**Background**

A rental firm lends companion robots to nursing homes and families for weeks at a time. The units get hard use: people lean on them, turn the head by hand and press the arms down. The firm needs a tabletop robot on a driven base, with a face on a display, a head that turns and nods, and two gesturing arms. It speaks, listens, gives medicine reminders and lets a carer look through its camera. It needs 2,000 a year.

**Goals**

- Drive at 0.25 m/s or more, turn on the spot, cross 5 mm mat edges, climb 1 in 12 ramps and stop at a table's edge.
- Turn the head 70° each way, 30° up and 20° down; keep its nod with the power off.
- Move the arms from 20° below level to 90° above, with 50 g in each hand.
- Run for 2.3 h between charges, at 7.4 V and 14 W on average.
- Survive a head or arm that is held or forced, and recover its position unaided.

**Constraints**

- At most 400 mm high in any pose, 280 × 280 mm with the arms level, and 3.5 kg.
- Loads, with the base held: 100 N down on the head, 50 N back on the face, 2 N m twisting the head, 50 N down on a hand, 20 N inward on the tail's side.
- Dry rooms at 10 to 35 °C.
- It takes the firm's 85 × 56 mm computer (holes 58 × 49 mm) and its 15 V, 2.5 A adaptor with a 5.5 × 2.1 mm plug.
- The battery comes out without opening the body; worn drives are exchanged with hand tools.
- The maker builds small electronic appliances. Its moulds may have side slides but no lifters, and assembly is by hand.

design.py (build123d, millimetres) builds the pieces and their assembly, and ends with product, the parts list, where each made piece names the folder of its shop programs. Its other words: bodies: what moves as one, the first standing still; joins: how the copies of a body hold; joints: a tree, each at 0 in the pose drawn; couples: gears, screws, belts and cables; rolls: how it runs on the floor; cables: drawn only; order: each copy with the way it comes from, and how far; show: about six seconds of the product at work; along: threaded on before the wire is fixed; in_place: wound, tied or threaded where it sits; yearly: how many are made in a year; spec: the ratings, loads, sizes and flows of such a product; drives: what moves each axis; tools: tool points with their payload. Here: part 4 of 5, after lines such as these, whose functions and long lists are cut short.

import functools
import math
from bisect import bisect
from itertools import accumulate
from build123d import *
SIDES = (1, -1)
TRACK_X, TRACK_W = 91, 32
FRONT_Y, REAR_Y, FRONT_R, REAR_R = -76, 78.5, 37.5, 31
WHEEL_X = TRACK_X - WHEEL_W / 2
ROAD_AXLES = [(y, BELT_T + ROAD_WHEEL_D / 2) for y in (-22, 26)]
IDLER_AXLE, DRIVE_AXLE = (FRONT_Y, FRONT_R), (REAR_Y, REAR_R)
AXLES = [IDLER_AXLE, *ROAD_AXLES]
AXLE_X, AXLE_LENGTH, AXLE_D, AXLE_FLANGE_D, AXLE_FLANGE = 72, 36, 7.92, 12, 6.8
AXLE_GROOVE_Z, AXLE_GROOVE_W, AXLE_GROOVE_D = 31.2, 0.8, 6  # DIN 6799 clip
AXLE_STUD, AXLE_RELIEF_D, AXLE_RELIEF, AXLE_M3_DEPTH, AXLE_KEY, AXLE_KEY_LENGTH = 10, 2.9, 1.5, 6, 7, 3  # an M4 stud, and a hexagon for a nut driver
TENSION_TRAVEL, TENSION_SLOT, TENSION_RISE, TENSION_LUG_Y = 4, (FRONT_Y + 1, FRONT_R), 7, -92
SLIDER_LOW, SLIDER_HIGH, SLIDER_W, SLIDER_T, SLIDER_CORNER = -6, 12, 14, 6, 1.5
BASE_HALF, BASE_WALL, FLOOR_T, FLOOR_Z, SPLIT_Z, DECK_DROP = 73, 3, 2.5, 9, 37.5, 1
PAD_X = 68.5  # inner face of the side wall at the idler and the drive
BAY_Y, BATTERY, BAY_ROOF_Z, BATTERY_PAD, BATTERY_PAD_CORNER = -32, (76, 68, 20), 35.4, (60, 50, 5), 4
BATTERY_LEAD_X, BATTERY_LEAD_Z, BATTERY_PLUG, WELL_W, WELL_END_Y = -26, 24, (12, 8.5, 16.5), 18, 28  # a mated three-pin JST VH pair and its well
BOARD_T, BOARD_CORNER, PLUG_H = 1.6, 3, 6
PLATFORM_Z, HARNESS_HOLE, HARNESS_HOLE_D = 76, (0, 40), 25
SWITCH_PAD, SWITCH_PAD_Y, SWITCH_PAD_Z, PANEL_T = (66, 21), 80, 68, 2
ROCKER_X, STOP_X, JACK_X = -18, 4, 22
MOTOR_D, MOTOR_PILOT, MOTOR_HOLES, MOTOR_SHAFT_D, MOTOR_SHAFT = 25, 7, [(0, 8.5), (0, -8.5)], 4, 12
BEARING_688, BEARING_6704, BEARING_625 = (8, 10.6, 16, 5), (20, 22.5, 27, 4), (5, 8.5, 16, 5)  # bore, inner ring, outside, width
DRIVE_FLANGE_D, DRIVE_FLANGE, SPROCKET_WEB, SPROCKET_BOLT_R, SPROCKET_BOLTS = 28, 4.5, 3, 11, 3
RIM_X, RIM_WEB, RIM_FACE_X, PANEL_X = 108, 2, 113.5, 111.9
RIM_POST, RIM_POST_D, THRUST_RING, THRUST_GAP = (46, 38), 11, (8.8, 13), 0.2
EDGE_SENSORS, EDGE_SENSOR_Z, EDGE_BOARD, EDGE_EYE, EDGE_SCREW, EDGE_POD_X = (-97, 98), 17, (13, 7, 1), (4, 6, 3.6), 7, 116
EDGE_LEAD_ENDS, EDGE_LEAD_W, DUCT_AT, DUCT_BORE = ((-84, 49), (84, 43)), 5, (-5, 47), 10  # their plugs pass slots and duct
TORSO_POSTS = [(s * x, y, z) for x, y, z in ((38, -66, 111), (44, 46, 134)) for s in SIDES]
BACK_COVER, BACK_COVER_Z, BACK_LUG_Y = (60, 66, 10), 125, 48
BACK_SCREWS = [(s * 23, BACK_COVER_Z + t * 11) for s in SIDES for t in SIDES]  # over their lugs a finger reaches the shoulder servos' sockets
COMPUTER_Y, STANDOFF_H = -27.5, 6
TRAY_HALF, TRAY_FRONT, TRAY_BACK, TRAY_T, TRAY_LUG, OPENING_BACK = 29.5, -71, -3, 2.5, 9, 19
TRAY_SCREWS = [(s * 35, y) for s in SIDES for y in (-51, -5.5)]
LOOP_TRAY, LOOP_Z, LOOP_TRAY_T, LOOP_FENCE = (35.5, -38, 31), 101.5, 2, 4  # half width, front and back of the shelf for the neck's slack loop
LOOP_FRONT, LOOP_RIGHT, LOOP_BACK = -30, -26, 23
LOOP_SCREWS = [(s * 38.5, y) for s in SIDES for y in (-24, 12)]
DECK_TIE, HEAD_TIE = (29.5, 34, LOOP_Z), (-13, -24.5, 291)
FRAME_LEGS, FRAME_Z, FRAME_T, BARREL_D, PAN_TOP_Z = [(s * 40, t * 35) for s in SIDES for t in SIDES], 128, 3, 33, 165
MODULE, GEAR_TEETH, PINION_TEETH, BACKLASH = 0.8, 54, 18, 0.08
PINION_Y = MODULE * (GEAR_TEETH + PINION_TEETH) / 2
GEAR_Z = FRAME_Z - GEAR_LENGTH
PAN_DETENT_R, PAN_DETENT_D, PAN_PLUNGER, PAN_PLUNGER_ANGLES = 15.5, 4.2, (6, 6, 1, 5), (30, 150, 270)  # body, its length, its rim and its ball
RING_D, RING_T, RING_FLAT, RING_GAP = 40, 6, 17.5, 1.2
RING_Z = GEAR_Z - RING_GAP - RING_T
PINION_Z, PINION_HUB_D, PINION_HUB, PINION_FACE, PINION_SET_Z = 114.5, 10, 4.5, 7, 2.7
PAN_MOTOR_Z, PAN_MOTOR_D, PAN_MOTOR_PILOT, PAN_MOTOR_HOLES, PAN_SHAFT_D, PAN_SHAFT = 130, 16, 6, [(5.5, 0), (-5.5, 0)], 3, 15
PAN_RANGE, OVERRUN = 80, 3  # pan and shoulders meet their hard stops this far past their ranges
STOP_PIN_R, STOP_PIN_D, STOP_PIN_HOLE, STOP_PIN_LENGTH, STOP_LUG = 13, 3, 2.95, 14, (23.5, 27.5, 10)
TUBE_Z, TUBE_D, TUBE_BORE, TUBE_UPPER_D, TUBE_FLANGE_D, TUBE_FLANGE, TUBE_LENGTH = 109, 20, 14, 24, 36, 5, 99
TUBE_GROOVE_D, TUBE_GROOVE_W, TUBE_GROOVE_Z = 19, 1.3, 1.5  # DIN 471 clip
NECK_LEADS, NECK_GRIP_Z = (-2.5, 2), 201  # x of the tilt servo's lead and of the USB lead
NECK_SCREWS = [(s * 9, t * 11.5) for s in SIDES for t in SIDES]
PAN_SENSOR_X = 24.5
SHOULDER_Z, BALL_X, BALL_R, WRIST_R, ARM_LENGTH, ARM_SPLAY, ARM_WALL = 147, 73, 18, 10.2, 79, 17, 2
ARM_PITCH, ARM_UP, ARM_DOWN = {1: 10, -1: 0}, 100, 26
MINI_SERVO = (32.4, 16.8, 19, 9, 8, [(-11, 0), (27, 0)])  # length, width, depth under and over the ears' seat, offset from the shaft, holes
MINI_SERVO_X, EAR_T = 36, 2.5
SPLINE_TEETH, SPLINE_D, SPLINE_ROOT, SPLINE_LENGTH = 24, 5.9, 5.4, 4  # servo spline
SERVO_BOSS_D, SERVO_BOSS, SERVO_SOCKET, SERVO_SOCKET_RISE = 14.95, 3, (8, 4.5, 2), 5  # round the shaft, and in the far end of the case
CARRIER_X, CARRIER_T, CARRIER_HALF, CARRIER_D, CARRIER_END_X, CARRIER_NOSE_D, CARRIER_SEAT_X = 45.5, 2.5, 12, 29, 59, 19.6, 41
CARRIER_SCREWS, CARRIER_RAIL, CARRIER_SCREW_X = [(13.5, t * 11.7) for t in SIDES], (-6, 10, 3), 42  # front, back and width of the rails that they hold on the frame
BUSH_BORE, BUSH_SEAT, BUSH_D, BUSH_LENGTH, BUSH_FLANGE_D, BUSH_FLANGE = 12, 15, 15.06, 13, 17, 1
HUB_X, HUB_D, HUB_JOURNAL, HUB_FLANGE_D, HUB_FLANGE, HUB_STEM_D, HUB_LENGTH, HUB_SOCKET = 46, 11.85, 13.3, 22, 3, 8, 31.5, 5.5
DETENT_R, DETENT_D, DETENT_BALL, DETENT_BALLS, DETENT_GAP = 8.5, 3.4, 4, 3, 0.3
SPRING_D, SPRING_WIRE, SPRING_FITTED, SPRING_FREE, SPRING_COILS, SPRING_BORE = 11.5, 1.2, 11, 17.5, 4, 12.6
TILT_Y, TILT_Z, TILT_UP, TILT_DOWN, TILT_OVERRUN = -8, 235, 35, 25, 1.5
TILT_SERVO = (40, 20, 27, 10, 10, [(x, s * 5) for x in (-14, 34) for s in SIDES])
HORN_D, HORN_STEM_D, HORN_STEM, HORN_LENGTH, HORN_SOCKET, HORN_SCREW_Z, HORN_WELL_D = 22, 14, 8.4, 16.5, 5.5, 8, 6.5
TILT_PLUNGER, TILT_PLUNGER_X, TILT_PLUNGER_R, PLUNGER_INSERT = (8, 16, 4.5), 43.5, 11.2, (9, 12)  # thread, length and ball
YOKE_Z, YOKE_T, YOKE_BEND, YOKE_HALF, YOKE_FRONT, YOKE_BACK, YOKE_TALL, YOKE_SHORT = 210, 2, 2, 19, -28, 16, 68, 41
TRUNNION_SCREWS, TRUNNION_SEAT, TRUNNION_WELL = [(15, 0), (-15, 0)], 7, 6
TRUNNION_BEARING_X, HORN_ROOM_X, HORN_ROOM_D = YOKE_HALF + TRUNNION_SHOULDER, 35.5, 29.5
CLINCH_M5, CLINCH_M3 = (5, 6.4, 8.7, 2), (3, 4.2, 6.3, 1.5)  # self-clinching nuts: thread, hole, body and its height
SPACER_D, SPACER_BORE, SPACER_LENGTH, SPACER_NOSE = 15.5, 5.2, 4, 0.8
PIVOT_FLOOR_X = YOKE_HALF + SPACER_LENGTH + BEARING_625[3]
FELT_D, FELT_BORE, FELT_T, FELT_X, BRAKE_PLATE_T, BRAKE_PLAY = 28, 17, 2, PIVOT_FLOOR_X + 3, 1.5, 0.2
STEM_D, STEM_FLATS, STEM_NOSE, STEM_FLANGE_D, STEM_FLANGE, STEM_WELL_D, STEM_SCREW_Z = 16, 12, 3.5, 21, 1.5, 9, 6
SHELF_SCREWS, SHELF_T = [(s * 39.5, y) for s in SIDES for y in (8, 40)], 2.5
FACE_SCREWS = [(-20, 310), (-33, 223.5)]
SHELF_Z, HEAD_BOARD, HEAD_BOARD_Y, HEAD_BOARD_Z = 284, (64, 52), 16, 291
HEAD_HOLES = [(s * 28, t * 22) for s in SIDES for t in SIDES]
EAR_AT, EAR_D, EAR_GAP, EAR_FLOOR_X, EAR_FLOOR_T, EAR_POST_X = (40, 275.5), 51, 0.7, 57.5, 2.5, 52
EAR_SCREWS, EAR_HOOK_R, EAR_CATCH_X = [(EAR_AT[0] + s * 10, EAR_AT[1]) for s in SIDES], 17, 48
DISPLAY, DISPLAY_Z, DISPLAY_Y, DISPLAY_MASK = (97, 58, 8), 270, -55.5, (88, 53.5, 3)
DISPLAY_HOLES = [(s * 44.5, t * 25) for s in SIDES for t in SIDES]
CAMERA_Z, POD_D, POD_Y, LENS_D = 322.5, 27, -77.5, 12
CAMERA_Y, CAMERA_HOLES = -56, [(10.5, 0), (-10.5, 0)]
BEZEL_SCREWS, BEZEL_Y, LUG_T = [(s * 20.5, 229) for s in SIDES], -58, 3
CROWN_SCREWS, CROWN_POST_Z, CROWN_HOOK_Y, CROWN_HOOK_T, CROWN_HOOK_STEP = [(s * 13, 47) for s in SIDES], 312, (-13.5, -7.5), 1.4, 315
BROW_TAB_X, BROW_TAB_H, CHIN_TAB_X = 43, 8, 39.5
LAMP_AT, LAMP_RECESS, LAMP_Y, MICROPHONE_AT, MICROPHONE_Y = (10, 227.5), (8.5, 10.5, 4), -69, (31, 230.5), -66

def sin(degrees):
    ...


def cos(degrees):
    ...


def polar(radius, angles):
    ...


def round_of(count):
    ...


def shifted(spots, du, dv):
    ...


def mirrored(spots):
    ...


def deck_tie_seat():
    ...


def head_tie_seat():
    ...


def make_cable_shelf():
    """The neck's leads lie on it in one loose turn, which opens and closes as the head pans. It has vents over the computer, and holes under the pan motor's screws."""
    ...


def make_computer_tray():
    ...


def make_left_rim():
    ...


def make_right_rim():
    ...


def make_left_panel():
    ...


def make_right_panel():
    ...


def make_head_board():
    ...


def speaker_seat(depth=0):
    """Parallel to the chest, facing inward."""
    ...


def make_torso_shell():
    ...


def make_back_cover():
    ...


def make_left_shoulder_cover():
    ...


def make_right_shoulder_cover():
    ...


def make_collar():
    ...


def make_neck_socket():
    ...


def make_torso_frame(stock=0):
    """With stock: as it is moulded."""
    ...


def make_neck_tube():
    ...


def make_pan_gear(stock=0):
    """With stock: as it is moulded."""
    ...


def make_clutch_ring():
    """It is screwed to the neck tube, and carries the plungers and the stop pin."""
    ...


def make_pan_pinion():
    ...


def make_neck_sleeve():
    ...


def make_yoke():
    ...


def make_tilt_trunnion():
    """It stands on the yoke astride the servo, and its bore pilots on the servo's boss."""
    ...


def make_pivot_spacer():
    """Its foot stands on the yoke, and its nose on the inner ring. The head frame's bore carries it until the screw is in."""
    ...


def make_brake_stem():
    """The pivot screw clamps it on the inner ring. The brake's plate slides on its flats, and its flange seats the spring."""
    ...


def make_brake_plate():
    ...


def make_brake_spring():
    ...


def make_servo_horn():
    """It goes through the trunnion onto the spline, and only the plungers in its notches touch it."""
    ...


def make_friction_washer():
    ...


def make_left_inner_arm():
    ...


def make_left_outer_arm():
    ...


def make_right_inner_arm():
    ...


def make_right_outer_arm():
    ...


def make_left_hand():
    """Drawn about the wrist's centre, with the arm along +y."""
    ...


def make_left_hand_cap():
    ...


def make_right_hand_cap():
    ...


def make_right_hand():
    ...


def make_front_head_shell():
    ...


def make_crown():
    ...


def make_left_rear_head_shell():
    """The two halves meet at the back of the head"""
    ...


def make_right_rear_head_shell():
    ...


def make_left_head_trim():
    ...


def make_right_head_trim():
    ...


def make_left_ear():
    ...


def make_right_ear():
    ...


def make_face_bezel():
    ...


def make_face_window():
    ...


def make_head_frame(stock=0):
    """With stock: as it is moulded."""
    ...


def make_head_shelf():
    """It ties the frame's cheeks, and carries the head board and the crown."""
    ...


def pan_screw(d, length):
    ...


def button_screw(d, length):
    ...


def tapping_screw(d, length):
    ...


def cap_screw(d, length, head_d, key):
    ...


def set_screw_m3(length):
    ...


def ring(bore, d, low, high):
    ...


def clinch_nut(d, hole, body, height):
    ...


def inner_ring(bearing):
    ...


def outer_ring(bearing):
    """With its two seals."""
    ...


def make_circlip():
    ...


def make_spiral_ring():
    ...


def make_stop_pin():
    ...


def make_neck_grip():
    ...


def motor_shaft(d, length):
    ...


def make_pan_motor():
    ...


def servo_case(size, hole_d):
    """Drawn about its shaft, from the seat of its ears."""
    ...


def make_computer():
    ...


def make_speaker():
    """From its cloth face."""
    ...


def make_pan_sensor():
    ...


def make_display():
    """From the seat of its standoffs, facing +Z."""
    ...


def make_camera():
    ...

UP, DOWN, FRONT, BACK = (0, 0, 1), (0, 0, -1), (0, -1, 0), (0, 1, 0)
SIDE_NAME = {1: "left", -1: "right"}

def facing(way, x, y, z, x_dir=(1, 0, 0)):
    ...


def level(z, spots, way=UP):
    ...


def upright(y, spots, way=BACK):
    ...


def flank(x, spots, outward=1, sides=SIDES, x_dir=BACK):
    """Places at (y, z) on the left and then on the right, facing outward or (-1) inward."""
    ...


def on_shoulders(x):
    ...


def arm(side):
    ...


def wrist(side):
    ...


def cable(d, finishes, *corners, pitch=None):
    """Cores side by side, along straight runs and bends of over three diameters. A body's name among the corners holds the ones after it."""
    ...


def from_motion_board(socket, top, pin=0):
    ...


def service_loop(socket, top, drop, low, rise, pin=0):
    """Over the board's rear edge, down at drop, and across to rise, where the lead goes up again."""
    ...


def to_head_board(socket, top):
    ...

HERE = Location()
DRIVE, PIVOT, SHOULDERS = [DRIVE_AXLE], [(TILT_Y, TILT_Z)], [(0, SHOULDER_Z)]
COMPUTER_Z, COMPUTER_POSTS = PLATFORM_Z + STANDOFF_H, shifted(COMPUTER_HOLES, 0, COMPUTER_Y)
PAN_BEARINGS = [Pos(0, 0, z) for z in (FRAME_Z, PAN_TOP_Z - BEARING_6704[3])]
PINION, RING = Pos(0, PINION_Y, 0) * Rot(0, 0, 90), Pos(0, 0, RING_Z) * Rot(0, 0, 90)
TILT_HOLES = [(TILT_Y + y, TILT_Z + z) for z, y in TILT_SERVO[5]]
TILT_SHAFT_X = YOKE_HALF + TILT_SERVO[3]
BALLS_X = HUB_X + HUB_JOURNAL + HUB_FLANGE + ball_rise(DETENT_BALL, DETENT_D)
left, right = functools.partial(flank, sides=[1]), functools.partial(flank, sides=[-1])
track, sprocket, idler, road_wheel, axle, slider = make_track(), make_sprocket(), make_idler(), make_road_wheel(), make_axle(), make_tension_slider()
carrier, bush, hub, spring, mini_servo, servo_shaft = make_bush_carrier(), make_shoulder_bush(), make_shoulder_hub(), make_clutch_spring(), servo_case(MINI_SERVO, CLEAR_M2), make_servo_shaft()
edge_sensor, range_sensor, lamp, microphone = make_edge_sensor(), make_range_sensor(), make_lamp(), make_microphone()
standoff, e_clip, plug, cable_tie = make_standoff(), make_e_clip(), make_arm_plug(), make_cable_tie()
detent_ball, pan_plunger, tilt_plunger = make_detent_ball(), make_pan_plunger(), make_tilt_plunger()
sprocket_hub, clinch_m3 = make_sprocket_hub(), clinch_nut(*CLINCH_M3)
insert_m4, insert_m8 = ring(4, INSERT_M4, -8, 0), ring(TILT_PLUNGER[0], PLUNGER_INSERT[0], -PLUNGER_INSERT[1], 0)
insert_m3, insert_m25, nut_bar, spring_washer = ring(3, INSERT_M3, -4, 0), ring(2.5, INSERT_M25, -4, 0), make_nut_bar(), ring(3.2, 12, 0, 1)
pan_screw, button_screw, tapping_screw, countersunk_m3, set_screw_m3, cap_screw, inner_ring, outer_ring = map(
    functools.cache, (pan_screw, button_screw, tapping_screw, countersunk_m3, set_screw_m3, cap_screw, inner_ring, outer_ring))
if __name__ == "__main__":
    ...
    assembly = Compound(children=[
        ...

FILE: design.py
        *[p * pan_screw(3, 20) for p in upright(TENSION_LUG_Y, mirrored([(PAD_X - SLIDER_T / 2, FRONT_R + TENSION_RISE)]), FRONT)],  # Tension screw
        *[p * insert_m4 for p in flank(AXLE_X, ROAD_AXLES)],  # Axle insert
        *[p * idler for p in flank(WHEEL_X, [IDLER_AXLE])],  # Idler
        *[p * road_wheel for p in flank(WHEEL_X, ROAD_AXLES)],  # Road wheel
        *[p * e_clip for p in flank(AXLE_X + AXLE_GROOVE_Z + 0.05, AXLES, x_dir=DOWN)],  # Wheel clip
        *[Pos(s * TRACK_X, 0, 0) * track for s in SIDES],  # Track
        HERE * make_left_rim(),  # Left rim-1
        HERE * make_right_rim(),  # Right rim-1
        *[p * button_screw(3, 6) for p in flank(RIM_X + RIM_WEB, AXLES)],  # Rim screw
        *[p * insert_m3 for p in flank(BASE_HALF, [RIM_POST])],  # Rim post insert
        *[p * button_screw(3, 6) for p in flank(BASE_HALF + RIM_WEB, [RIM_POST])],  # Rim post screw
        HERE * make_left_panel(),  # Left panel-1
        HERE * make_right_panel(),  # Right panel-1

        HERE * make_cable_shelf(),  # Cable shelf-1
        *[p * tapping_screw(2.2, 6.5) for p in level(LOOP_Z, LOOP_SCREWS)],  # Cable shelf screw
        HERE * make_computer_tray(),  # Computer tray-1
        *[p * insert_m3 for p in level(PLATFORM_Z, TRAY_SCREWS, DOWN)],  # Tray insert
        *[p * pan_screw(3, 8) for p in level(PLATFORM_Z - TRAY_T, TRAY_SCREWS, DOWN)],  # Tray screw
        *[seat.location * cable_tie for seat in (deck_tie_seat(), head_tie_seat())],  # Cable tie
        *[p * insert_m25 for p in level(PLATFORM_Z, COMPUTER_POSTS)],  # Standoff insert
        *[p * standoff for p in level(PLATFORM_Z, COMPUTER_POSTS)],  # Standoff
        Pos(0, COMPUTER_Y, COMPUTER_Z) * make_computer(),  # Computer-1
        *[p * pan_screw(2.5, 6) for p in level(COMPUTER_Z + BOARD_T, COMPUTER_POSTS)],  # Computer screw
        HERE * make_torso_frame(),  # Torso frame-1
        *[p * insert_m3 for p in level(PLATFORM_Z, FRAME_LEGS, DOWN)],  # Frame insert
        *[p * pan_screw(3, 8) for p in level(PLATFORM_Z - 3, FRAME_LEGS, DOWN)],  # Frame screw
        HERE * make_torso_shell(),  # Torso shell-1
        *[facing(DOWN, x, y, z) * insert_m3 for x, y, z in TORSO_POSTS],  # Torso insert
        *[facing(DOWN, x, y, z - 3) * pan_screw(3, 8) for x, y, z in TORSO_POSTS],  # Torso screw
        speaker_seat().location * make_speaker(),  # Speaker-1
        HERE * make_back_cover(),  # Back cover-1
        *[p * tapping_screw(2.2, 9.5) for p in upright(BACK_LUG_Y + 2.5, BACK_SCREWS)],  # Back cover screw
        HERE * make_left_shoulder_cover(),  # Left shoulder cover-1
        HERE * make_right_shoulder_cover(),  # Right shoulder cover-1
        HERE * make_collar(),  # Collar-1
        HERE * make_neck_socket(),  # Neck socket-1

        *[p * mini_servo for p in flank(MINI_SERVO_X, SHOULDERS)],  # Shoulder servo
        *[p * servo_shaft for p in on_shoulders(MINI_SERVO_X + MINI_SERVO[3])],  # Shoulder servo shaft
        *[p * carrier for p in flank(MINI_SERVO_X + EAR_T, SHOULDERS)],  # Bush carrier
        *[p * tapping_screw(2.2, 9.5) for p in flank(CARRIER_SEAT_X, shifted(MINI_SERVO[5], 0, SHOULDER_Z))],  # Shoulder servo screw
        *[p * tapping_screw(2.9, 13) for p in flank(CARRIER_SCREW_X, shifted(CARRIER_SCREWS, 0, SHOULDER_Z))],  # Carrier screw
        *[p * bush for p in flank(CARRIER_END_X - BUSH_LENGTH, SHOULDERS)],  # Shoulder bush
        *[p * hub for p in on_shoulders(HUB_X)],  # Shoulder hub
        *[p * Pos(x, y, 0) * detent_ball for p in on_shoulders(BALLS_X) for x, y in polar(DETENT_R, round_of(DETENT_BALLS))],  # Clutch ball
        *[p * spring for p in on_shoulders(HUB_X + HUB_LENGTH - SPRING_FITTED)],  # Clutch spring
        *[p * spring_washer for p in on_shoulders(HUB_X + HUB_LENGTH)],  # Clutch washer
        *[p * cap_screw(3, 35, 5.5, 2.5) for p in on_shoulders(HUB_X + HUB_LENGTH + 1)],  # Clutch screw
        *[p * plug for p in on_shoulders(BALL_X + BALL_R - 1.3)],  # Arm plug
        arm(1) * make_left_inner_arm(),  # Left inner arm-1
        arm(1) * make_left_outer_arm(),  # Left outer arm-1
        wrist(1) * make_left_hand(),  # Left hand-1
        wrist(1) * make_left_hand_cap(),  # Left hand cap-1
        arm(-1) * make_right_inner_arm(),  # Right inner arm-1
        arm(-1) * make_right_outer_arm(),  # Right outer arm-1
        wrist(-1) * make_right_hand(),  # Right hand-1
        wrist(-1) * make_right_hand_cap(),  # Right hand cap-1

        *[p * outer_ring(BEARING_6704) for p in PAN_BEARINGS],  # Pan bearing outer ring
        *[p * inner_ring(BEARING_6704) for p in PAN_BEARINGS],  # Pan bearing inner ring
        Pos(0, 0, TUBE_Z) * make_neck_tube(),  # Neck tube-1
        Pos(0, 0, PAN_TOP_Z + 1) * ring(TUBE_UPPER_D + 0.1, 30, 0, 3),  # Ring magnet-1
        Pos(PAN_SENSOR_X, 0, PAN_TOP_Z) * make_pan_sensor(),  # Pan sensor-1
        Pos(PAN_SENSOR_X, 0, PAN_TOP_Z + BOARD_T) * tapping_screw(2.2, 6.5),  # Pan sensor screw-1
        Pos(0, 0, GEAR_Z) * make_pan_gear(),  # Pan gear-1
        RING * make_clutch_ring(),  # Clutch ring-1
        *[RING * p * pan_plunger for p in level(RING_T, polar(PAN_DETENT_R, PAN_PLUNGER_ANGLES))],  # Pan plunger
        facing(FRONT, 0, -STOP_PIN_R, RING_Z + RING_T / 2) * make_stop_pin(),  # Stop pin-1
        facing(BACK, 0, RING_FLAT, RING_Z + RING_T / 2) * button_screw(3, 10),  # Gear screw-1
        Pos(0, 0, TUBE_Z + TUBE_GROOVE_Z + 0.05) * make_circlip(),  # Neck circlip-1
        Pos(0, 0, NECK_GRIP_Z) * make_neck_grip(),  # Neck cable grip-1
        facing(DOWN, 0, PINION_Y, PAN_MOTOR_Z) * make_pan_motor(),  # Pan motor-1
        PINION * facing(DOWN, 0, 0, PAN_MOTOR_Z) * motor_shaft(PAN_SHAFT_D, PAN_SHAFT),  # Pan motor shaft-1
        *[p * pan_screw(2, 5) for p in level(FRAME_Z, shifted(PAN_MOTOR_HOLES, 0, PINION_Y), DOWN)],  # Pan motor screw
        PINION * Pos(0, 0, PINION_Z) * make_pan_pinion(),  # Pan pinion-1
        PINION * facing((1, 0, 0), PAN_SHAFT_D / 2 + 3.5, 0, PINION_Z + PINION_SET_Z, UP) * set_screw_m3(4),  # Pinion set screw-1
        HERE * make_neck_sleeve(),  # Neck sleeve-1
        Pos(0, 0, YOKE_Z) * make_yoke(),  # Yoke-1
        *[p * pan_screw(3, 10) for p in level(YOKE_Z + YOKE_T, NECK_SCREWS)],  # Yoke screw
        *[p * servo_case(TILT_SERVO, 4) for p in left(YOKE_HALF, PIVOT, x_dir=UP)],  # Tilt servo
        *[p * servo_shaft for p in left(TILT_SHAFT_X, PIVOT)],  # Tilt servo shaft
        *[p * pan_screw(3, 8) for p in left(YOKE_HALF + EAR_T, TILT_HOLES)],  # Tilt servo screw
        *[p * nut_bar for p in left(YOKE_HALF - YOKE_T, [(TILT_Y, z) for _, z in TILT_HOLES[::2]], -1)],  # Nut bar
        *[p * make_tilt_trunnion() for p in left(YOKE_HALF, PIVOT)],  # Tilt trunnion
        *[p * cap_screw(3, 12, 5.5, 2.5) for p in left(YOKE_HALF + TRUNNION_SEAT, shifted(TRUNNION_SCREWS, TILT_Y, TILT_Z))],  # Trunnion screw
        *[p * clinch_m3 for p in left(YOKE_HALF - YOKE_T, shifted(TRUNNION_SCREWS, TILT_Y, TILT_Z), -1)],  # Trunnion nut
        *[p * outer_ring(BEARING_6704) for p in left(TRUNNION_BEARING_X, PIVOT)],  # Trunnion bearing outer ring
        *[p * inner_ring(BEARING_6704) for p in left(TRUNNION_BEARING_X, PIVOT)],  # Trunnion bearing inner ring
        *[p * make_spiral_ring() for p in left(TRUNNION_BEARING_X + BEARING_6704[3] + 0.05, PIVOT)],  # Trunnion retaining ring
        *[p * make_servo_horn() for p in left(TILT_SHAFT_X + 1, PIVOT)],  # Servo horn
        *[p * pan_screw(3, 10) for p in left(TILT_SHAFT_X + 1 + HORN_SCREW_Z, PIVOT)],  # Horn centre screw
        *[facing((0, t, 0), TILT_PLUNGER_X, TILT_Y + t * (TILT_PLUNGER_R + TILT_PLUNGER[1]), TILT_Z) * insert_m8 for t in SIDES],  # Plunger insert
        *[facing((0, -t, 0), TILT_PLUNGER_X, TILT_Y + t * TILT_PLUNGER_R, TILT_Z) * tilt_plunger for t in SIDES],  # Tilt plunger
        *[p * make_pivot_spacer() for p in right(YOKE_HALF, PIVOT)],  # Pivot spacer
        *[p * make_friction_washer() for p in right(FELT_X, PIVOT)],  # Friction washer
        *[p * make_brake_plate() for p in right(FELT_X + FELT_T, PIVOT)],  # Brake plate
        *[p * make_brake_spring() for p in right(FELT_X + FELT_T + BRAKE_PLATE_T, PIVOT)],  # Brake spring
        *[p * make_brake_stem() for p in right(PIVOT_FLOOR_X, PIVOT)],  # Brake stem
        *[p * outer_ring(BEARING_625) for p in right(YOKE_HALF + SPACER_LENGTH, PIVOT)],  # Tilt bearing outer ring
        *[p * inner_ring(BEARING_625) for p in right(YOKE_HALF + SPACER_LENGTH, PIVOT)],  # Tilt bearing inner ring
        *[p * cap_screw(5, 20, 8.5, 4) for p in right(PIVOT_FLOOR_X + STEM_SCREW_Z, PIVOT)],  # Pivot screw
        *[p * clinch_nut(*CLINCH_M5) for p in right(YOKE_HALF - YOKE_T, PIVOT, -1)],  # Pivot nut

        HERE * make_head_frame(),  # Head frame-1
        HERE * make_head_shelf(),  # Head shelf-1
        *[p * tapping_screw(2.9, 9.5) for p in level(SHELF_Z + SHELF_T, SHELF_SCREWS)],  # Head shelf screw
        facing(FRONT, 0, DISPLAY_Y, DISPLAY_Z) * make_display(),  # Display-1
        *[p * pan_screw(2.5, 6) for p in upright(DISPLAY_Y + 2.5, shifted(DISPLAY_HOLES, 0, DISPLAY_Z))],  # Display screw
        Pos(0, HEAD_BOARD_Y, HEAD_BOARD_Z) * make_head_board(),  # Head board-1
        *[p * tapping_screw(2.2, 6.5) for p in level(HEAD_BOARD_Z + BOARD_T, shifted(HEAD_HOLES, 0, HEAD_BOARD_Y))],  # Head board screw
        HERE * make_front_head_shell(),  # Front head shell-1
        *[p * tapping_screw(2.9, 9.5) for s in SIDES for x, spot in zip((BROW_TAB_X, CHIN_TAB_X), FACE_SCREWS) for p in flank(x + LUG_T, [spot], sides=[s])],  # Face screw
        HERE * make_face_bezel(),  # Face bezel-1
        *[p * tapping_screw(2.9, 9.5) for p in upright(BEZEL_Y + LUG_T, BEZEL_SCREWS)],  # Bezel screw
        HERE * make_face_window(),  # Face window-1
        facing(FRONT, 0, CAMERA_Y, CAMERA_Z) * make_camera(),  # Camera-1
        *[p * tapping_screw(2.2, 6.5) for p in upright(CAMERA_Y + BOARD_T, shifted(CAMERA_HOLES, 0, CAMERA_Z))],  # Camera screw
        *[p * lamp for p in upright(LAMP_Y + 1, mirrored([LAMP_AT]), FRONT)],  # Infrared lamp
        *[p * microphone for p in upright(MICROPHONE_Y, mirrored([MICROPHONE_AT]), FRONT)],  # Microphone
        HERE * make_left_rear_head_shell(),  # Left rear head shell-1
        HERE * make_right_rear_head_shell(),  # Right rear head shell-1
        HERE * make_left_head_trim(),  # Left head trim-1
        HERE * make_right_head_trim(),  # Right head trim-1
        HERE * make_crown(),  # Crown-1
        *[p * tapping_screw(2.9, 9.5) for p in level(CROWN_POST_Z + 2.5, CROWN_SCREWS)],  # Crown screw

        *[p * tapping_screw(2.9, 13) for p in flank(EAR_FLOOR_X, EAR_SCREWS)],  # Rear shell screw
        HERE * make_left_ear(),  # Left ear-1
        HERE * make_right_ear(),  # Right ear-1
    ])


# The product

WHITE, BLACK, GREY = "#f1f1ee plastic", "#1a1b1d plastic", "#a9adb1 plastic"
SHEATHED, PAIR, SERVO_LEAD = ["black rubber"], ["red plastic", "black plastic"], ["orange plastic", "red plastic", "brown plastic"]
POWER_PITCH = 3.96  # JST VH plugs


def made(name, material, finish, **more):
    return {name: {"folder": name.lower().replace(" ", "_"), "material": material, "finish": finish, **more}}


def moulded(material, finish, *names):
    return {name: entry for n in names for name, entry in made(n, material, finish).items()}


def standard(size, *names):
    return {name: {"bought": size} for name in names}


def unit(name, what, finish, material, grams, *threads, **more):
    return {name: {"bought": what, "finish": finish, "material": material, "grams": grams, **({"threads": list(threads)} if threads else {}), **more}}


def thread(d, pitch, start, end, x=0, y=0, male=False):
    return {"male": male, "d": d, "pitch": pitch, "from": [x, y, start], "to": [x, y, end]}


def copies(name, *numbers):
    return [f"{name}-{n}" for n in numbers]


def every(name, count):
    return copies(name, *range(1, count + 1))


def of_side(side, *names, each=1):
    first = 1 if side > 0 else 1 + each
    return [f"{name}-{first + k}" for name in names for k in range(each)]


def handed(side, *names):
    return [f"{SIDE_NAME[side].capitalize()} {name}-1" for name in names]


def put(names, way=None, travel=20):
    names = [names] if isinstance(names, str) else names
    return {"put": names, "from": list(way), "travel": travel} if way else {"put": names}


def group(name, *steps):
    return {"group": name, "steps": list(steps)}


def hinge(name, on, at, axis=(1, 0, 0), **more):
    return {"name": name, "type": "hinge", "on": on, "moves": name, "at": list(at), "axis": list(axis), **more}


def track_steps(s):
    out, inward, name = (s, 0, 0), (-s, 0, 0), SIDE_NAME[s]
    return [
        put(of_side(s, "Housing insert", each=3) + of_side(s, "Rim post insert"), out),
        group(f"{name} drive", put(of_side(s, "Track motor", "Track motor shaft")), put(of_side(s, "Motor plate"), out), put(of_side(s, "Track motor screw", each=2), out)),
        put(f"@{name} drive", out, 70),
        # The shaft is clamped in its bearing first, and slides freely onto the motor's; the set screw is tightened last, through the housing's key hole
        group(f"{name} bearing", put(of_side(s, "Bearing housing")), put(of_side(s, "Drive bearing outer ring", "Drive bearing inner ring"), out),
              put(of_side(s, "Drive shaft"), inward, 30), put(of_side(s, "Sprocket hub"), out), put(of_side(s, "Sprocket screw"), out)),
        put(f"@{name} bearing", out, 35), put(of_side(s, "Housing screw", each=3), out, 40), put(of_side(s, "Drive set screw"), BACK),
        put(of_side(s, "Axle insert", each=2), out), put(of_side(s, "Tension slider"), inward, 12), put(of_side(s, "Axle", each=3), out), put(of_side(s, "Tension screw"), FRONT, 30),
        # The wheels are laid in the slack belt, and slide on with it; then the idler is drawn forward and its axle tightened
        group(f"{name} belt", put(of_side(s, "Sprocket", "Idler") + of_side(s, "Road wheel", each=2)), {"put": of_side(s, "Track"), "in_place": "wound"}),
        put(f"@{name} belt", out, 40), put(of_side(s, "Sprocket web screw", each=SPROCKET_BOLTS), out), put(of_side(s, "Wheel clip", each=3), UP, 8),
        group(f"{name} rim", put(handed(s, "rim")), put(of_side(s, "Edge sensor", each=2), inward), put(of_side(s, "Edge sensor screw", each=2), inward)),
        put(f"@{name} rim", out, 45), put(of_side(s, "Rim screw", each=3), out), put(of_side(s, "Rim post screw"), out, 45), put(handed(s, "panel"), out)]


def shoulder_steps(s):
    out, name = (s, 0, 0), SIDE_NAME[s]
    return [put(of_side(s, "Shoulder servo", "Shoulder servo shaft"), out, 50),
            group(f"{name} carrier", put(of_side(s, "Bush carrier")), put(of_side(s, "Shoulder bush"), out)),
            put(f"@{name} carrier", out, 30), put(of_side(s, "Shoulder servo screw", "Carrier screw", each=2), out, 30)]


def arm_steps(s):
    out, name, pitch = (s, 0, 0), SIDE_NAME[s], ARM_PITCH[s]
    pitched = lambda x, y, z: [round(v, 4) for v in Vector(s * x, y, z).rotate(Axis.X, pitch)]
    return [put(handed(s, "shoulder cover"), out, 30), put(of_side(s, "Shoulder hub"), out),
            group(f"{name} arm", put(handed(s, "inner arm")), put(handed(s, "outer arm"), out),
                  put(handed(s, "hand"), pitched(sin(ARM_SPLAY), -cos(ARM_SPLAY), 0), 25), put(handed(s, "hand cap"), [round(v, 4) for v in wrist(s).z_axis.direction]),
                  put(of_side(s, "Clutch ball", each=DETENT_BALLS), (-s, 0, 0))),
            put(f"@{name} arm", out), put(of_side(s, "Clutch spring"), out, 30), put(of_side(s, "Clutch washer"), out), put(of_side(s, "Clutch screw"), out, 50), put(of_side(s, "Arm plug"), out)]


def up_the_neck(lead, y, z):
    """From y behind the deck's tie, once round the pan axis in a slack loop, and up the neck tube to the grip."""
    x = NECK_LEADS[lead]
    left, front, right, back = DECK_TIE[0] + x, LOOP_FRONT - x, LOOP_RIGHT - x, LOOP_BACK + x
    return [(left, y, z), (left, front, z), (right, front, z), (right, back, z), (x, back, z), (x, 0, z), (x, 0, TUBE_Z + 9), "neck", (x, 0, NECK_GRIP_Z - 2)]


def edge_cable(s, end, way, *corners):
    """From the sensor along the rim's slot, under the panel and through the duct."""
    k, slot_x, panel_x = way > 0, s * (RIM_X + RIM_WEB / 2), s * (RIM_X + RIM_WEB + PANEL_X) / 2
    start, slot_end, (y, z) = Vector(slot_x, EDGE_SENSORS[k], EDGE_SENSOR_Z + EDGE_BOARD[0]), Vector(slot_x, *EDGE_LEAD_ENDS[k]), (DUCT_AT[0] - way, DUCT_AT[1] - 1.5 * way)
    return cable(1.6, SHEATHED, start, (start + slot_end) / 2, (panel_x, *EDGE_LEAD_ENDS[k]), *((panel_x, *corner) for corner in corners), (panel_x, y, z),
                 (s * (60 - 3 * way), y, z), (s * (60 - 3 * way), -20 + 3 * way, 56), *from_motion_board(f"{SIDE_NAME[s]} {end} edge", 56)[::-1])


def side_cables(s):
    name, wall_y = SIDE_NAME[s], DISPLAY_Y + 3.8
    loop = {1: (60, (40, 34), 26), -1: (54, (18, 13), 20)}[s]
    socket_x, socket_y = s * (MINI_SERVO_X - MINI_SERVO[2] + SERVO_SOCKET_RISE), MINI_SERVO[4] + MINI_SERVO[0] / 2 - SERVO_SOCKET[2]
    return [
        *cable(2.6, SHEATHED, *from_motion_board(f"{name} motor", 59), (s * 50, 28, 59), (s * 40, 58, REAR_R), (s * 11.5, 58, REAR_R), (s * 11.5, REAR_Y - 11, REAR_R)),
        *edge_cable(s, "front", -1, (-50, 52), (-25, 52)), *edge_cable(s, "rear", 1, (50, 46), (25, 46)),
        *cable(1.6, SHEATHED, *from_motion_board(f"{name} range", 56), (s * 12, -97, 56), (s * 12, -97, 31)),
        *cable(1.1, SERVO_LEAD, *service_loop(f"{name} shoulder", *loop, (s * 7.5, 46)), (s * 7.5, 46, 108), (socket_x, 37, 121), (socket_x, 37, SHOULDER_Z), (socket_x, socket_y, SHOULDER_Z)),
        # The face's leads are laid in from the side, outside the frame's cheek
        *cable(0.9, PAIR, "head", (s * 31, -65.5, 230.5), (s * 31, wall_y, 230.5), (s * 42, wall_y, 236), (s * 42, -40, 255), (s * 42, 5, 304), *to_head_board(f"{name} microphone", 304)),
        *cable(0.9, PAIR, "head", (s * 10, -64, 227.5), (s * 10, wall_y + 2.5, 227.5), (s * 45, wall_y + 2.5, 230), (s * 45, -38, 255), (s * 45, 16, 307), *to_head_board(f"{name} lamp", 307))]


TRACK_MOTOR = "DC gear motor 25 mm 7.4 V 50:1, 115 rpm, 0.3 N m rated, 2.2 A stall, with Hall encoder"
PAN_MOTOR = "DC gear motor 16 mm 7.4 V 150:1, 90 rpm, 0.12 N m rated, 0.8 A stall"
SHOULDER_SERVO = "metal-geared mini bus servo 6 V, 0.47 N m stall, 1 A, with socket, feedback of angle and load, and overload cut-out"
TILT_SERVO_NAME = "metal-geared standard bus servo 6 V 250:1, 1.7 N m stall, 1.9 A, with two ball bearings, socket, feedback of angle and load, and overload cut-out"
THIN_BEARING = "ball bearing 6704-2RS 20x27x4"
WHEELS = [(f"{SIDE_NAME[s]} {name}", s, copy, place) for s in SIDES
          for name, copy, place in zip(("idler", "front road wheel", "rear road wheel"), of_side(s, "Idler") + of_side(s, "Road wheel", each=2), AXLES)]
LEFT, RIGHT = (1, 0, 0), (-1, 0, 0)

product = {
    "name": "Nursing companion robot",
    "yearly": 2000,
    "pieces": {
        **moulded("ABS", BLACK, "Chassis tub", "Deck", "Battery hatch", "Left panel", "Right panel", "Neck socket", "Neck sleeve", "Face bezel", "Computer tray", "Cable shelf"),
        **moulded("ABS", WHITE, "Torso shell", "Back cover", "Front head shell", "Crown", *(
            f"{side} {name}" for side in ("Left", "Right") for name in ("rim", "shoulder cover", "inner arm", "outer arm", "hand", "hand cap", "rear head shell", "ear"))),
        **moulded("ABS", GREY, "Collar", "Left head trim", "Right head trim"),
        **moulded("PA6-GF30", "dark grey plastic", "Torso frame", "Head frame", "Head shelf", "Bush carrier"),
        **moulded("PC", "#23272d clear", "Face window"),
        **moulded("acetal (POM)", "black plastic", "Sprocket", "Idler", "Road wheel"),
        **moulded("acetal (POM)", "white plastic", "Pan gear"),
        **made("Shoulder bush", "acetal (POM)", "white plastic"),
        **made("Pan pinion", "brass C360", "brass"),
        **made("Axle", "stainless steel 303", "stainless steel", threads=[thread(4, 0.7, -AXLE_RELIEF, -AXLE_STUD, male=True)]),
        **made("Drive shaft", "stainless steel 303", "stainless steel"),
        **made("Sprocket hub", "aluminium 6061-T6", "aluminium"),
        **made("Bearing housing", "aluminium 6061-T6", "aluminium"),
        **made("Tension slider", "aluminium 6061-T6", "aluminium", threads=[thread(4, 0.7, SLIDER_T, 0)]),
        **made("Neck tube", "aluminium 6061-T6", "aluminium"),
        **made("Shoulder hub", "aluminium 6061-T6", "aluminium"),
        **made("Clutch ring", "aluminium 6061-T6", "aluminium"),
        **made("Servo horn", "aluminium 6061-T6", "aluminium"),
        **made("Pivot spacer", "aluminium 6061-T6", "aluminium"),
        **made("Tilt trunnion", "aluminium 6061-T6", "aluminium"),
        **made("Brake stem", "stainless steel 303", "stainless steel"),
        **made("Brake plate", "stainless steel 304", "stainless steel"),
        **made("Brake spring", "stainless steel 304", "stainless steel"),
        **made("Yoke", "aluminium 5052-H32", "aluminium"),
        **made("Motor plate", "aluminium 6061-T6", "aluminium"),
        **made("Nut bar", "mild steel S235", "zinc steel"),
        **made("Clutch spring", "stainless steel 304", "stainless steel"),
        **made("Battery pad", "foam", "dark grey foam"),
        **made("Friction washer", "felt", "grey felt"),
        **made("Motion board", "FR4", "green plastic"),
        **made("Head board", "FR4", "green plastic"),
        **unit("Track", "endless timing belt 32 T10/500, steel cords, finely ribbed rubber backing, teeth cut back to 10 wide", "black rubber", "rubber", 100),
        **unit("Track motor", TRACK_MOTOR, "zinc steel", "steel", 95, *(thread(3, 0.5, 0, -6, *hole) for hole in MOTOR_HOLES)),
        **unit("Track motor shaft", TRACK_MOTOR, "stainless steel", "steel", 1.8),
        **unit("Pan motor", PAN_MOTOR, "zinc steel", "steel", 30, *(thread(2, 0.4, 0, -4, *hole) for hole in PAN_MOTOR_HOLES)),
        **unit("Pan motor shaft", PAN_MOTOR, "stainless steel", "steel", 1),
        **unit("Shoulder servo", SHOULDER_SERVO, "black plastic", "ABS", 28),
        **unit("Shoulder servo shaft", SHOULDER_SERVO, "brass", "brass", 3, thread(3, 0.5, 1 + SPLINE_LENGTH, -2)),
        **unit("Tilt servo", TILT_SERVO_NAME, "black plastic", "ABS", 52),
        **unit("Tilt servo shaft", TILT_SERVO_NAME, "brass", "brass", 3, thread(3, 0.5, 1 + SPLINE_LENGTH, -2)),
        **unit("Pan plunger", "smooth ball plunger 6x7, 6 to 12 N", "stainless steel", "stainless steel", 1),
        **unit("Tilt plunger", "ball plunger M8x16 with locking patch, 18 to 31 N", "blackened steel", "steel", 4, thread(8, 1.25, 0, -TILT_PLUNGER[1], male=True)),
        **unit("Pan bearing outer ring", THIN_BEARING, "stainless steel", "steel", 4),
        **unit("Pan bearing inner ring", THIN_BEARING, "stainless steel", "steel", 2),
        **unit("Trunnion bearing outer ring", THIN_BEARING, "stainless steel", "steel", 4),
        **unit("Trunnion bearing inner ring", THIN_BEARING, "stainless steel", "steel", 2),
        **unit("Neck circlip", "circlip DIN 471 20x1.2", "blackened steel", "spring steel", 1.3, flexible=True),
        **unit("Trunnion retaining ring", "spiral retaining ring for a DIN 471 groove, 20x1.15", "blackened steel", "spring steel", 1.1, flexible=True),
        **unit("Ring magnet", "ring magnet 30x24x3, NdFeB N35, magnetised across", "nickel", "steel", 5.5),
        **unit("Pan sensor", "magnetic angle sensor module MA710, side-shaft, for fields from 15 mT, PWM output, 3.3 V", "blue plastic", "FR4", 1),
        **unit("Battery", "lithium-ion pack 2S2P 7.4 V 7 Ah with 10 A protection board, 10k thermistor and three-pin JST VH socket", "blue plastic", "PVC", 217),
        **unit("Computer", "single-board computer 85x56, 1.8 GHz, 4 GB, 5 V 5 W, with heat sink", "green plastic", "FR4", 62),
        **unit("Standoff", "hexagon standoff M2.5x6, male-female", "brass", "brass", 1, thread(2.5, 0.45, 0, -4, male=True), thread(2.5, 0.45, STANDOFF_H, 1)),
        **unit("Speaker", "loudspeaker 32 mm with grille cloth and adhesive gasket, 8 ohm 2 W", "#7c7f82 plastic", "steel", 14),
        **unit("Edge sensor", "side-looking reflective edge sensor module, 3.3 V 20 mA", "blue plastic", "FR4", 1.5),
        **unit("Range sensor", "time-of-flight range sensor module, 3.3 V 20 mA", "black plastic", "ABS", 2),
        **unit("Main switch", "snap-in rocker switch 21x15, 12 V 10 A", "black plastic", "PA6", 4),
        **unit("Stop button", "latching stop button 12 mm, normally closed, 12 V 10 A", "red plastic", "PA6", 6, thread(12, 0.75, 0, -9, male=True)),
        **unit("Stop button nut", "panel nut M12x0.75", "nickel", "brass", 1, thread(12, 0.75, 0, 2)),
        **unit("Charging socket nut", "panel nut M8x1", "nickel", "brass", 1, thread(8, 1, 0, 2)),
        **unit("Display", "USB display 4 inch 800x480, 5 V 1.2 W", "black plastic", "glass", 60, *(thread(2.5, 0.45, 0, 4.5, *hole) for hole in DISPLAY_HOLES)),
        **unit("Camera", "USB camera module 8 MP wide-angle, 5 V 1 W", "black plastic", "FR4", 8),
        **unit("Microphone", "electret microphone 6 mm in a rubber boot", "black rubber", "rubber", 0.6),
        **unit("Infrared lamp", "infrared LED 5 mm, 850 nm, 1.5 V 20 mA 0.03 W", "#2a2c36 plastic", "PC", 0.3),
        **unit("Arm plug", "blanking plug 12.7", "#55585c plastic", "rubber", 0.6),
        **unit("Stop pin", "grooved pin ISO 8740 3x14", "zinc steel", "steel", 0.8),
        **unit("Cable tie", "cable tie 2.5 mm", "white plastic", "PA6", 0.2, flexible=True),
        **unit("Neck cable grip", "split sealing insert for an M20 gland, two leads", "black rubber", "rubber", 1),
        **unit("Clutch washer", "large washer 3.2x12x1", "stainless steel", "stainless steel", 0.8),
        **unit("Clutch ball", "acetal ball 4 mm", "white plastic", "acetal (POM)", 0.05),
        **standard("JACK 5.5x2.1", "Charging socket"),
        **standard("BEARING 688", "Drive bearing outer ring", "Drive bearing inner ring"),
        **standard("BEARING 625", "Tilt bearing outer ring", "Tilt bearing inner ring"),
        **standard("INSERT M3x4", "Deck insert", "Hatch insert", "Housing insert", "Rim post insert", "Frame insert", "Torso insert", "Tray insert"),
        **standard("INSERT M4x8", "Axle insert"),
        **standard("INSERT M8x12", "Plunger insert"),
        **standard("INSERT M2.5x4", "Standoff insert"),
        **standard("ISO7045 M2x5", "Pan motor screw"),
        **standard("ISO7045 M2.5x6", "Computer screw", "Display screw"),
        **standard("ISO7045 M3x6", "Track motor screw"),
        **standard("ISO7045 M3x8", "Deck screw", "Frame screw", "Torso screw", "Tray screw", "Tilt servo screw"),
        **standard("ISO7045 M3x10", "Housing screw", "Yoke screw", "Horn centre screw"),
        **standard("ISO7045 M3x20", "Tension screw"),
        **standard("ISO7380 M3x6", "Rim screw", "Rim post screw"),
        **standard("ISO7380 M3x10", "Gear screw"),
        **standard("ISO7380 M4x10", "Sprocket screw"),
        **standard("ISO10642 M3x8", "Hatch screw", "Sprocket web screw"),
        **standard("ISO4762 M3x12", "Trunnion screw"),
        **standard("ISO4762 M3x35", "Clutch screw"),
        **standard("ISO4762 M5x20", "Pivot screw"),
        **standard("ISO4026 M3x4", "Drive set screw", "Pinion set screw"),
        **standard("TAPPING 2.2x6.5", "Edge sensor screw", "Range sensor screw", "Cable shelf screw", "Pan sensor screw", "Head board screw", "Camera screw"),
        **standard("TAPPING 2.2x9.5", "Shoulder servo screw", "Back cover screw"),
        **standard("TAPPING 2.9x9.5", "Motion board screw", "Head shelf screw", "Face screw", "Bezel screw", "Crown screw"),
        **standard("TAPPING 2.9x13", "Rear shell screw", "Carrier screw"),
        **standard("CLINCH M5", "Pivot nut"),
        **standard("CLINCH M3", "Trunnion nut"),
        **standard("DIN6799 6", "Wheel clip"),
    },
    "bodies": {
        "base": ["Chassis tub-1"],
        **{f"{SIDE_NAME[s]} track": of_side(s, "Sprocket", "Drive shaft", "Track motor shaft", "Drive set screw", "Drive bearing inner ring", "Sprocket hub", "Sprocket screw")
           + of_side(s, "Sprocket web screw", each=SPROCKET_BOLTS) for s in SIDES},
        **{name: [copy] for name, _, copy, _ in WHEELS},
        # Arm and hub, pan gear and neck, and horn and head each move as one until their clutch slips; the slips have no joints of their own
        **{f"{SIDE_NAME[s]} shoulder": handed(s, "inner arm", "outer arm", "hand", "hand cap") + of_side(
            s, "Shoulder servo shaft", "Shoulder hub", "Clutch spring", "Clutch washer", "Clutch screw", "Arm plug") + of_side(s, "Clutch ball", each=DETENT_BALLS) for s in SIDES},
        "pan pinion": of_side(1, "Pan pinion", "Pan motor shaft", "Pinion set screw"),
        "neck": of_side(1, "Neck tube", "Ring magnet", "Pan gear", "Clutch ring", "Stop pin", "Gear screw", "Neck circlip", "Neck cable grip", "Neck sleeve", "Yoke", "Tilt servo", "Pivot spacer",
                        "Tilt bearing inner ring", "Pivot screw", "Pivot nut", "Brake stem", "Brake plate", "Brake spring", "Tilt trunnion", "Trunnion bearing inner ring", "Trunnion retaining ring")
        + of_side(1, "Pan bearing inner ring", "Nut bar", "Trunnion screw", "Trunnion nut", each=2) + of_side(1, "Yoke screw", "Tilt servo screw", each=4) + every("Pan plunger", 3),
        "head": of_side(1, "Head frame", "Tilt servo shaft", "Servo horn", "Horn centre screw", "Friction washer", "Tilt bearing outer ring", "Display", "Head board", "Front head shell", "Face bezel",
                        "Face window", "Camera", "Head shelf", "Left rear head shell", "Right rear head shell", "Left head trim", "Right head trim", "Crown", "Left ear", "Right ear")
        + of_side(1, "Camera screw", "Bezel screw", "Crown screw", "Infrared lamp", "Microphone", "Tilt plunger", "Plunger insert", each=2)
        + of_side(1, "Display screw", "Head board screw", "Head shelf screw", "Face screw", "Rear shell screw", each=4) + ["Cable tie-2", "Trunnion bearing outer ring-1"],
    },
    # Machine screws in the track drives, axles, shoulders, pan drive and tilt joint are set with medium threadlocker; it is left out of the joins
    "joins": [
        # The knurled inserts are melted in with a hot tip, not pressed cold
        *([insert, host, "press"] for name, count, host in (("Deck insert", 6, "Deck-1"), ("Tray insert", 4, "Deck-1"), ("Hatch insert", 2, "Chassis tub-1"), ("Housing insert", 6, "Chassis tub-1"),
                                                           ("Axle insert", 4, "Chassis tub-1"), ("Standoff insert", 4, "Computer tray-1"), ("Frame insert", 4, "Torso frame-1"), ("Torso insert", 4, "Torso shell-1"),
                                                           ("Rim post insert", 2, "Chassis tub-1"), ("Plunger insert", 2, "Head frame-1")) for insert in every(name, count)),
        *(join for s in SIDES for join in (
            [*of_side(s, "Drive bearing outer ring", "Bearing housing"), "press"], [*of_side(s, "Shoulder bush", "Bush carrier"), "press"],
            [*of_side(s, "Pan bearing outer ring"), "Torso frame-1", "glue"], [*of_side(s, "Arm plug"), *handed(s, "outer arm"), "press"],
            [*handed(s, "panel", "rim"), "snap"], [*handed(s, "shoulder cover"), *of_side(s, "Bush carrier"), "snap"], [*handed(s, "ear", "rear head shell"), "snap"],
            *([*handed(s, *pair), "glue"] for pair in (("inner arm", "outer arm"), ("hand", "inner arm"), ("hand", "outer arm"), ("hand cap", "hand"), ("head trim", "rear head shell"))),
            [*of_side(s, "Infrared lamp"), "Face bezel-1", "glue"], [*of_side(s, "Microphone"), "Face bezel-1", "press"])),
        ["Main switch-1", "Deck-1", "snap"], ["Battery pad-1", "Chassis tub-1", "glue"], ["Collar-1", "Torso shell-1", "glue"], ["Neck socket-1", "Collar-1", "glue"], ["Speaker-1", "Torso shell-1", "glue"],
        ["Ring magnet-1", "Neck tube-1", "glue"], ["Stop pin-1", "Clutch ring-1", "press"], ["Neck circlip-1", "Neck tube-1", "snap"], ["Tilt bearing outer ring-1", "Head frame-1", "glue"],
        ["Face window-1", "Face bezel-1", "glue"], ["Left rear head shell-1", "Right rear head shell-1", "glue"], ["Crown-1", "Face bezel-1", "snap"], ["Pivot nut-1", "Yoke-1", "press"],
        ["Neck cable grip-1", "Neck tube-1", "press"], ["Cable tie-1", "Cable shelf-1", "tie"], ["Cable tie-2", "Head shelf-1", "tie"], ["Friction washer-1", "Head frame-1", "glue"],
        *([plunger, "Clutch ring-1", "press"] for plunger in every("Pan plunger", 3)),
        *([clinch, "Yoke-1", "press"] for clinch in every("Trunnion nut", 2)), ["Trunnion retaining ring-1", "Tilt trunnion-1", "snap"],
    ],
    "joints": [
        *(hinge(f"{SIDE_NAME[s]} track", "base", (s * TRACK_X, *DRIVE_AXLE)) for s in SIDES),
        *(hinge(name, "base", (s * TRACK_X, *place)) for name, s, _, place in WHEELS),
        *(hinge(f"{SIDE_NAME[s]} shoulder", "base", (s * CARRIER_END_X, 0, SHOULDER_Z), range=[-ARM_UP - ARM_PITCH[s], ARM_DOWN - ARM_PITCH[s]]) for s in SIDES),
        hinge("head pan", "base", (0, 0, PAN_TOP_Z), UP, moves="neck", range=[-PAN_RANGE, PAN_RANGE]),
        hinge("pan pinion", "base", (0, PINION_Y, PAN_MOTOR_Z), UP),
        hinge("head tilt", "neck", (0, TILT_Y, TILT_Z), moves="head", range=[-TILT_UP, TILT_DOWN]),
    ],
    "couples": [
        {"follows": "pan pinion", "drive": "head pan", "ratio": -GEAR_TEETH / PINION_TEETH, "between": ["Pan pinion-1", "Pan gear-1"]},
        *({"follows": name, "drive": f"{SIDE_NAME[s]} track", "between": [copy, *of_side(s, "Sprocket")], "belt": of_side(s, "Track")[0]} for name, s, copy, _ in WHEELS),
    ],
    # The tracks' peak is that at their bridges' current limit; the other peaks are the clutches' slip, under the stall of servo (0.43 and 1.5 N m on 5.5 V) or gearmotor.
    # A servo that reports its clutch's torque is stopped, and then run gently to its hard stop to find its notch again; the pan sensor reads the neck itself.
    # The tilt servo turns back 10 degrees as soon as it reports 0.4 N m, so that it lets go of a finger at the chin.
    "drives": [
        *({"joint": f"{SIDE_NAME[s]} track", "by": of_side(s, "Track motor", "Track motor shaft"), "rated": 0.3, "peak": 0.3, "speed": 690} for s in SIDES),
        *({"joint": f"{SIDE_NAME[s]} shoulder", "by": of_side(s, "Shoulder servo", "Shoulder servo shaft"), "rated": 0.15, "peak": 0.33, "speed": 90} for s in SIDES),
        {"joint": "head pan", "by": ["Pan motor-1", "Pan motor shaft-1"], "rated": 0.3, "peak": 0.57, "speed": 90},
        {"joint": "head tilt", "by": ["Tilt servo-1", "Tilt servo shaft-1"], "rated": 0.5, "peak": 0.72, "speed": 60},
    ],
    "tools": [{"on": handed(s, "hand")[0], "at": [round(v, 1) for v in (wrist(s) * Pos(0, -35, 0)).position], "payload_kg": 0.05} for s in SIDES],
    "rolls": {"along": list(FRONT), "wheels": [[f"{SIDE_NAME[s]} track", *of_side(s, "Sprocket")] for s in SIDES]},  # it runs on the belts that these drive
    # Supply: the 7.4 V 7 Ah pack feeds the motion board through a 7.5 A fuse and the main switch; its keyed plug also carries its thermistor.
    # Charging socket, 15 V 2.5 A: through a 3 A fuse to the board's charger, which gives 2 A up to 8.26 V, about 46 Wh, and past it to the logic rail; the tracks stay still while it is plugged in.
    # Drive rail, 7.4 V, 5.3 A with every drive stalled, behind the stop button: an H-bridge limited to 0.72 A for each track motor and one limited to 0.6 A for the pan motor.
    # Shorting brakes them; the microcontroller reads each current, and switches off a motor that stays at its limit for a second.
    # Servo rail, 5.5 V 5 A, converted from the drive rail and switched by the microcontroller: two shoulder servos (0.9 A stall) and the tilt servo (1.7 A),
    # each on a three-core lead with a resettable fuse, and each reporting its angle and load on the bus.
    # Logic rail, 5 V 3 A, not cut by the stop button: computer (lead with serial line and I2S sound), speaker amplifier, and by USB the head board.
    # Sensor rail, 3.3 V 0.3 A: microcontroller, both track encoders (in the motor leads), pan sensor, four edge sensors, two range sensors.
    # Head board, 5 V 0.6 A: display and camera on its USB hub, two microphones on a quiet 3.3 V rail and its sound chip, two infrared lamps.
    # Neck: a torsion-rated USB robot cable (3 mm, PUR, 360 degrees a metre) and three fine-stranded silicone cores for the tilt servo. Between tie and grip 314 mm of the cable lie free,
    # so full pan would be 255 degrees a metre even if the loop took none of it by bending.
    # Plugs on the motion board, each named beside its socket: VH3 battery, VH2 switch and stop, XH2 charger, XH3 servos, XH6 track motors, PH2 pan motor, PH3 and PH4 sensors, PH9 computer, ZH2 speaker.
    "cables": [
        *cable(2, [*PAIR, "white plastic"], *from_motion_board("battery", 58), (BATTERY_LEAD_X, 26, 58), (BATTERY_LEAD_X, 26, BATTERY_LEAD_Z),
               (BATTERY_LEAD_X, BAY_Y + BATTERY[1] / 2 + BATTERY_PLUG[2], BATTERY_LEAD_Z), pitch=POWER_PITCH),
        *(core for s in SIDES for core in (
            *cable(2, PAIR[:1], *service_loop("switch", 57, (-12 + s * 2, 18), 20, (ROCKER_X + s * 3.5, 50), s * POWER_PITCH / 2), (ROCKER_X + s * 3.5, 50, 53), (ROCKER_X + s * 3.5, SWITCH_PAD_Y - 2.4, 53)),
            *cable(2, ["yellow plastic"], *service_loop("stop", 57, (s * 2, 18), 22, (STOP_X + s * 2.5, 60), s * POWER_PITCH / 2), (STOP_X + s * 2.5, 60, 51.5), (STOP_X + s * 2.5, SWITCH_PAD_Y - 1.4, 51.5)))),
        *cable(1.4, PAIR, *service_loop("charger", 56, (10, 16), 18, (JACK_X, 51)), (JACK_X, 51, 48), (JACK_X, SWITCH_PAD_Y, 48), (JACK_X, SWITCH_PAD_Y, 55)),
        *cable(3, SHEATHED, *service_loop("computer", 62, (19, 28), 26, (-7, 38)), (-7, 38, 84), (-44, 23, 89), (-44, -18, 89), (-27, -18, 89)),
        *cable(1.1, PAIR, *service_loop("pan motor", 62, (46, 17), 25, (-2, 50)), (-2, 50, 110), (0, 44, 130), (0, 44, 165), (0, 36.5, 165)),
        *cable(1.6, SHEATHED, *service_loop("pan sensor", 62, (35, 17), 28, (2, 49)), (2, 49, 110), (12, 43, 135), (13, 41, 163), (25.5, 25, 168), (25.5, 9, 168)),
        *cable(1.1, PAIR, *service_loop("speaker", 59, (29, 20), 29, (-3, 30)), (-3, 30, 76), (-29.5, 21, 95), (-29.5, -44, 95), speaker_seat(28).origin, speaker_seat(9).origin),
        *cable(1.1, SERVO_LEAD, *service_loop("tilt", 62, (6, 23), 27, (3, 32)), (3, 32, 78), (DECK_TIE[0] + NECK_LEADS[0], 41, 78), *up_the_neck(0, 41, LOOP_Z + 1.1),
               (NECK_LEADS[0], 0, 215), (-3, 4.5, 223), (-3, 4.5, 271), (-3, TILT_Y, 271), (-3, TILT_Y, 263)),
        *cable(3, SHEATHED, (19, 12, 87.5), (19, 47, 87.5), *up_the_neck(1, 47, LOOP_Z + 1.6), (NECK_LEADS[1], 0, 219.5), (-12, -30, 219.5), (-12.5, -20, 246),
               "head", (-15, -26, 278), (-15, -26, 309), *to_head_board("computer", 309)),
        *cable(2.6, SHEATHED, "head", (0, DISPLAY_Y, DISPLAY_Z + 6), (0, -26, DISPLAY_Z + 6), (0, -26, 308), *to_head_board("display", 308)),
        *cable(2.6, SHEATHED, "head", (0, CAMERA_Y + BOARD_T + 3, CAMERA_Z - 6), (0, -36, CAMERA_Z - 6), *to_head_board("camera", 314)),
        *side_cables(1), *side_cables(-1),
    ],
    "order": [
        put("Chassis tub-1"), put(every("Hatch insert", 2), DOWN), put("Battery pad-1", DOWN, 30),
        put(every("Range sensor", 2), UP, 40), put(every("Range sensor screw", 2), UP, 40),
        *track_steps(1), *track_steps(-1),
        put("Motion board-1", UP, 40), put(every("Motion board screw", 4), UP),
        group("frame", put("Torso frame-1"), put(every("Frame insert", 4), DOWN),
              put(of_side(1, "Pan bearing outer ring", "Pan bearing inner ring"), DOWN, 60), put(of_side(-1, "Pan bearing outer ring", "Pan bearing inner ring"), UP),
              group("tube", put("Neck tube-1"), put("Ring magnet-1", DOWN, 65)), put("@tube", UP, 60), put("Pan gear-1", DOWN),
              group("clutch", put("Clutch ring-1"), put(every("Pan plunger", 3), UP), put("Stop pin-1", FRONT)), put("@clutch", DOWN), put("Gear screw-1", BACK), put("Neck circlip-1", DOWN, 10),
              put(["Pan motor-1", "Pan motor shaft-1"], UP, 40), put(every("Pan motor screw", 2), DOWN), put("Pan pinion-1", DOWN), put("Pinion set screw-1", BACK),
              put("Pan sensor-1", UP, 10), put("Pan sensor screw-1", UP, 10)),
        group("shell", put("Torso shell-1"), put(every("Torso insert", 4), DOWN), put("Speaker-1", speaker_seat().z_dir)),
        group("tray", put("Computer tray-1"), put(every("Standoff insert", 4), UP), put(every("Standoff", 4), UP), put("Computer-1", UP), put(every("Computer screw", 4), UP)),
        # The harness is laid here, with the neck's two leads in the split grip, round their loop and in the tie; each servo's lead ends in a plug, which waits by the servo's place
        group("upper body", put("Deck-1"), put(every("Deck insert", 6) + every("Tray insert", 4), DOWN),
              put(["Main switch-1", "Stop button-1", "Charging socket-1"], UP, 25), put(["Stop button nut-1", "Charging socket nut-1"], DOWN),
              put("Cable shelf-1", UP, 45), put(every("Cable shelf screw", 4), UP),
              put("@frame", UP, 70), put(every("Frame screw", 4), DOWN), put("Neck cable grip-1", UP), {"put": ["Cable tie-1"], "in_place": "tied"},
              put("@shell", UP, 145), put(every("Torso screw", 4), DOWN), put("@tray", DOWN, 50), put(every("Tray screw", 4), DOWN)),
        # The leads' loops let the upper body stand tipped back 60 degrees while they are plugged into the motion board
        put("@upper body", UP, 45), put(every("Deck screw", 6), DOWN, 35),
        group("collar", put("Collar-1"), put("Neck socket-1", DOWN)), put("@collar", UP, 65),
        # The shoulder servos are plugged in through the back, the tilt servo from above
        *shoulder_steps(1), *shoulder_steps(-1), put("Back cover-1", BACK), put(every("Back cover screw", 4), BACK), *arm_steps(1), *arm_steps(-1),
        put("Neck sleeve-1", UP, 40), group("yoke", put("Yoke-1"), put("Pivot nut-1", LEFT, 10), put(every("Trunnion nut", 2), RIGHT, 10)), put("@yoke", UP, 30), put(every("Yoke screw", 4), UP, 12),
        put(["Tilt servo-1", "Tilt servo shaft-1"], LEFT, 35), {"put": ["Nut bar-1"], "path": [[-26.5, 0, 0], [0, 0, 60]]}, put("Nut bar-2", UP), put(every("Tilt servo screw", 4), LEFT),
        put("Tilt trunnion-1", LEFT), put(every("Trunnion screw", 2), LEFT),
        group("head frame", put("Head frame-1"), put("Plunger insert-1", BACK), put("Plunger insert-2", FRONT),
              put(["Tilt bearing outer ring-1", "Tilt bearing inner ring-1"], LEFT), put("Pivot spacer-1", LEFT), put("Friction washer-1", RIGHT),
              put("Display-1", FRONT), put(every("Display screw", 4), BACK, 10),
              put("Head shelf-1", UP, 40), put(every("Head shelf screw", 4), UP), put("Head board-1", UP), put(every("Head board screw", 4), UP)),
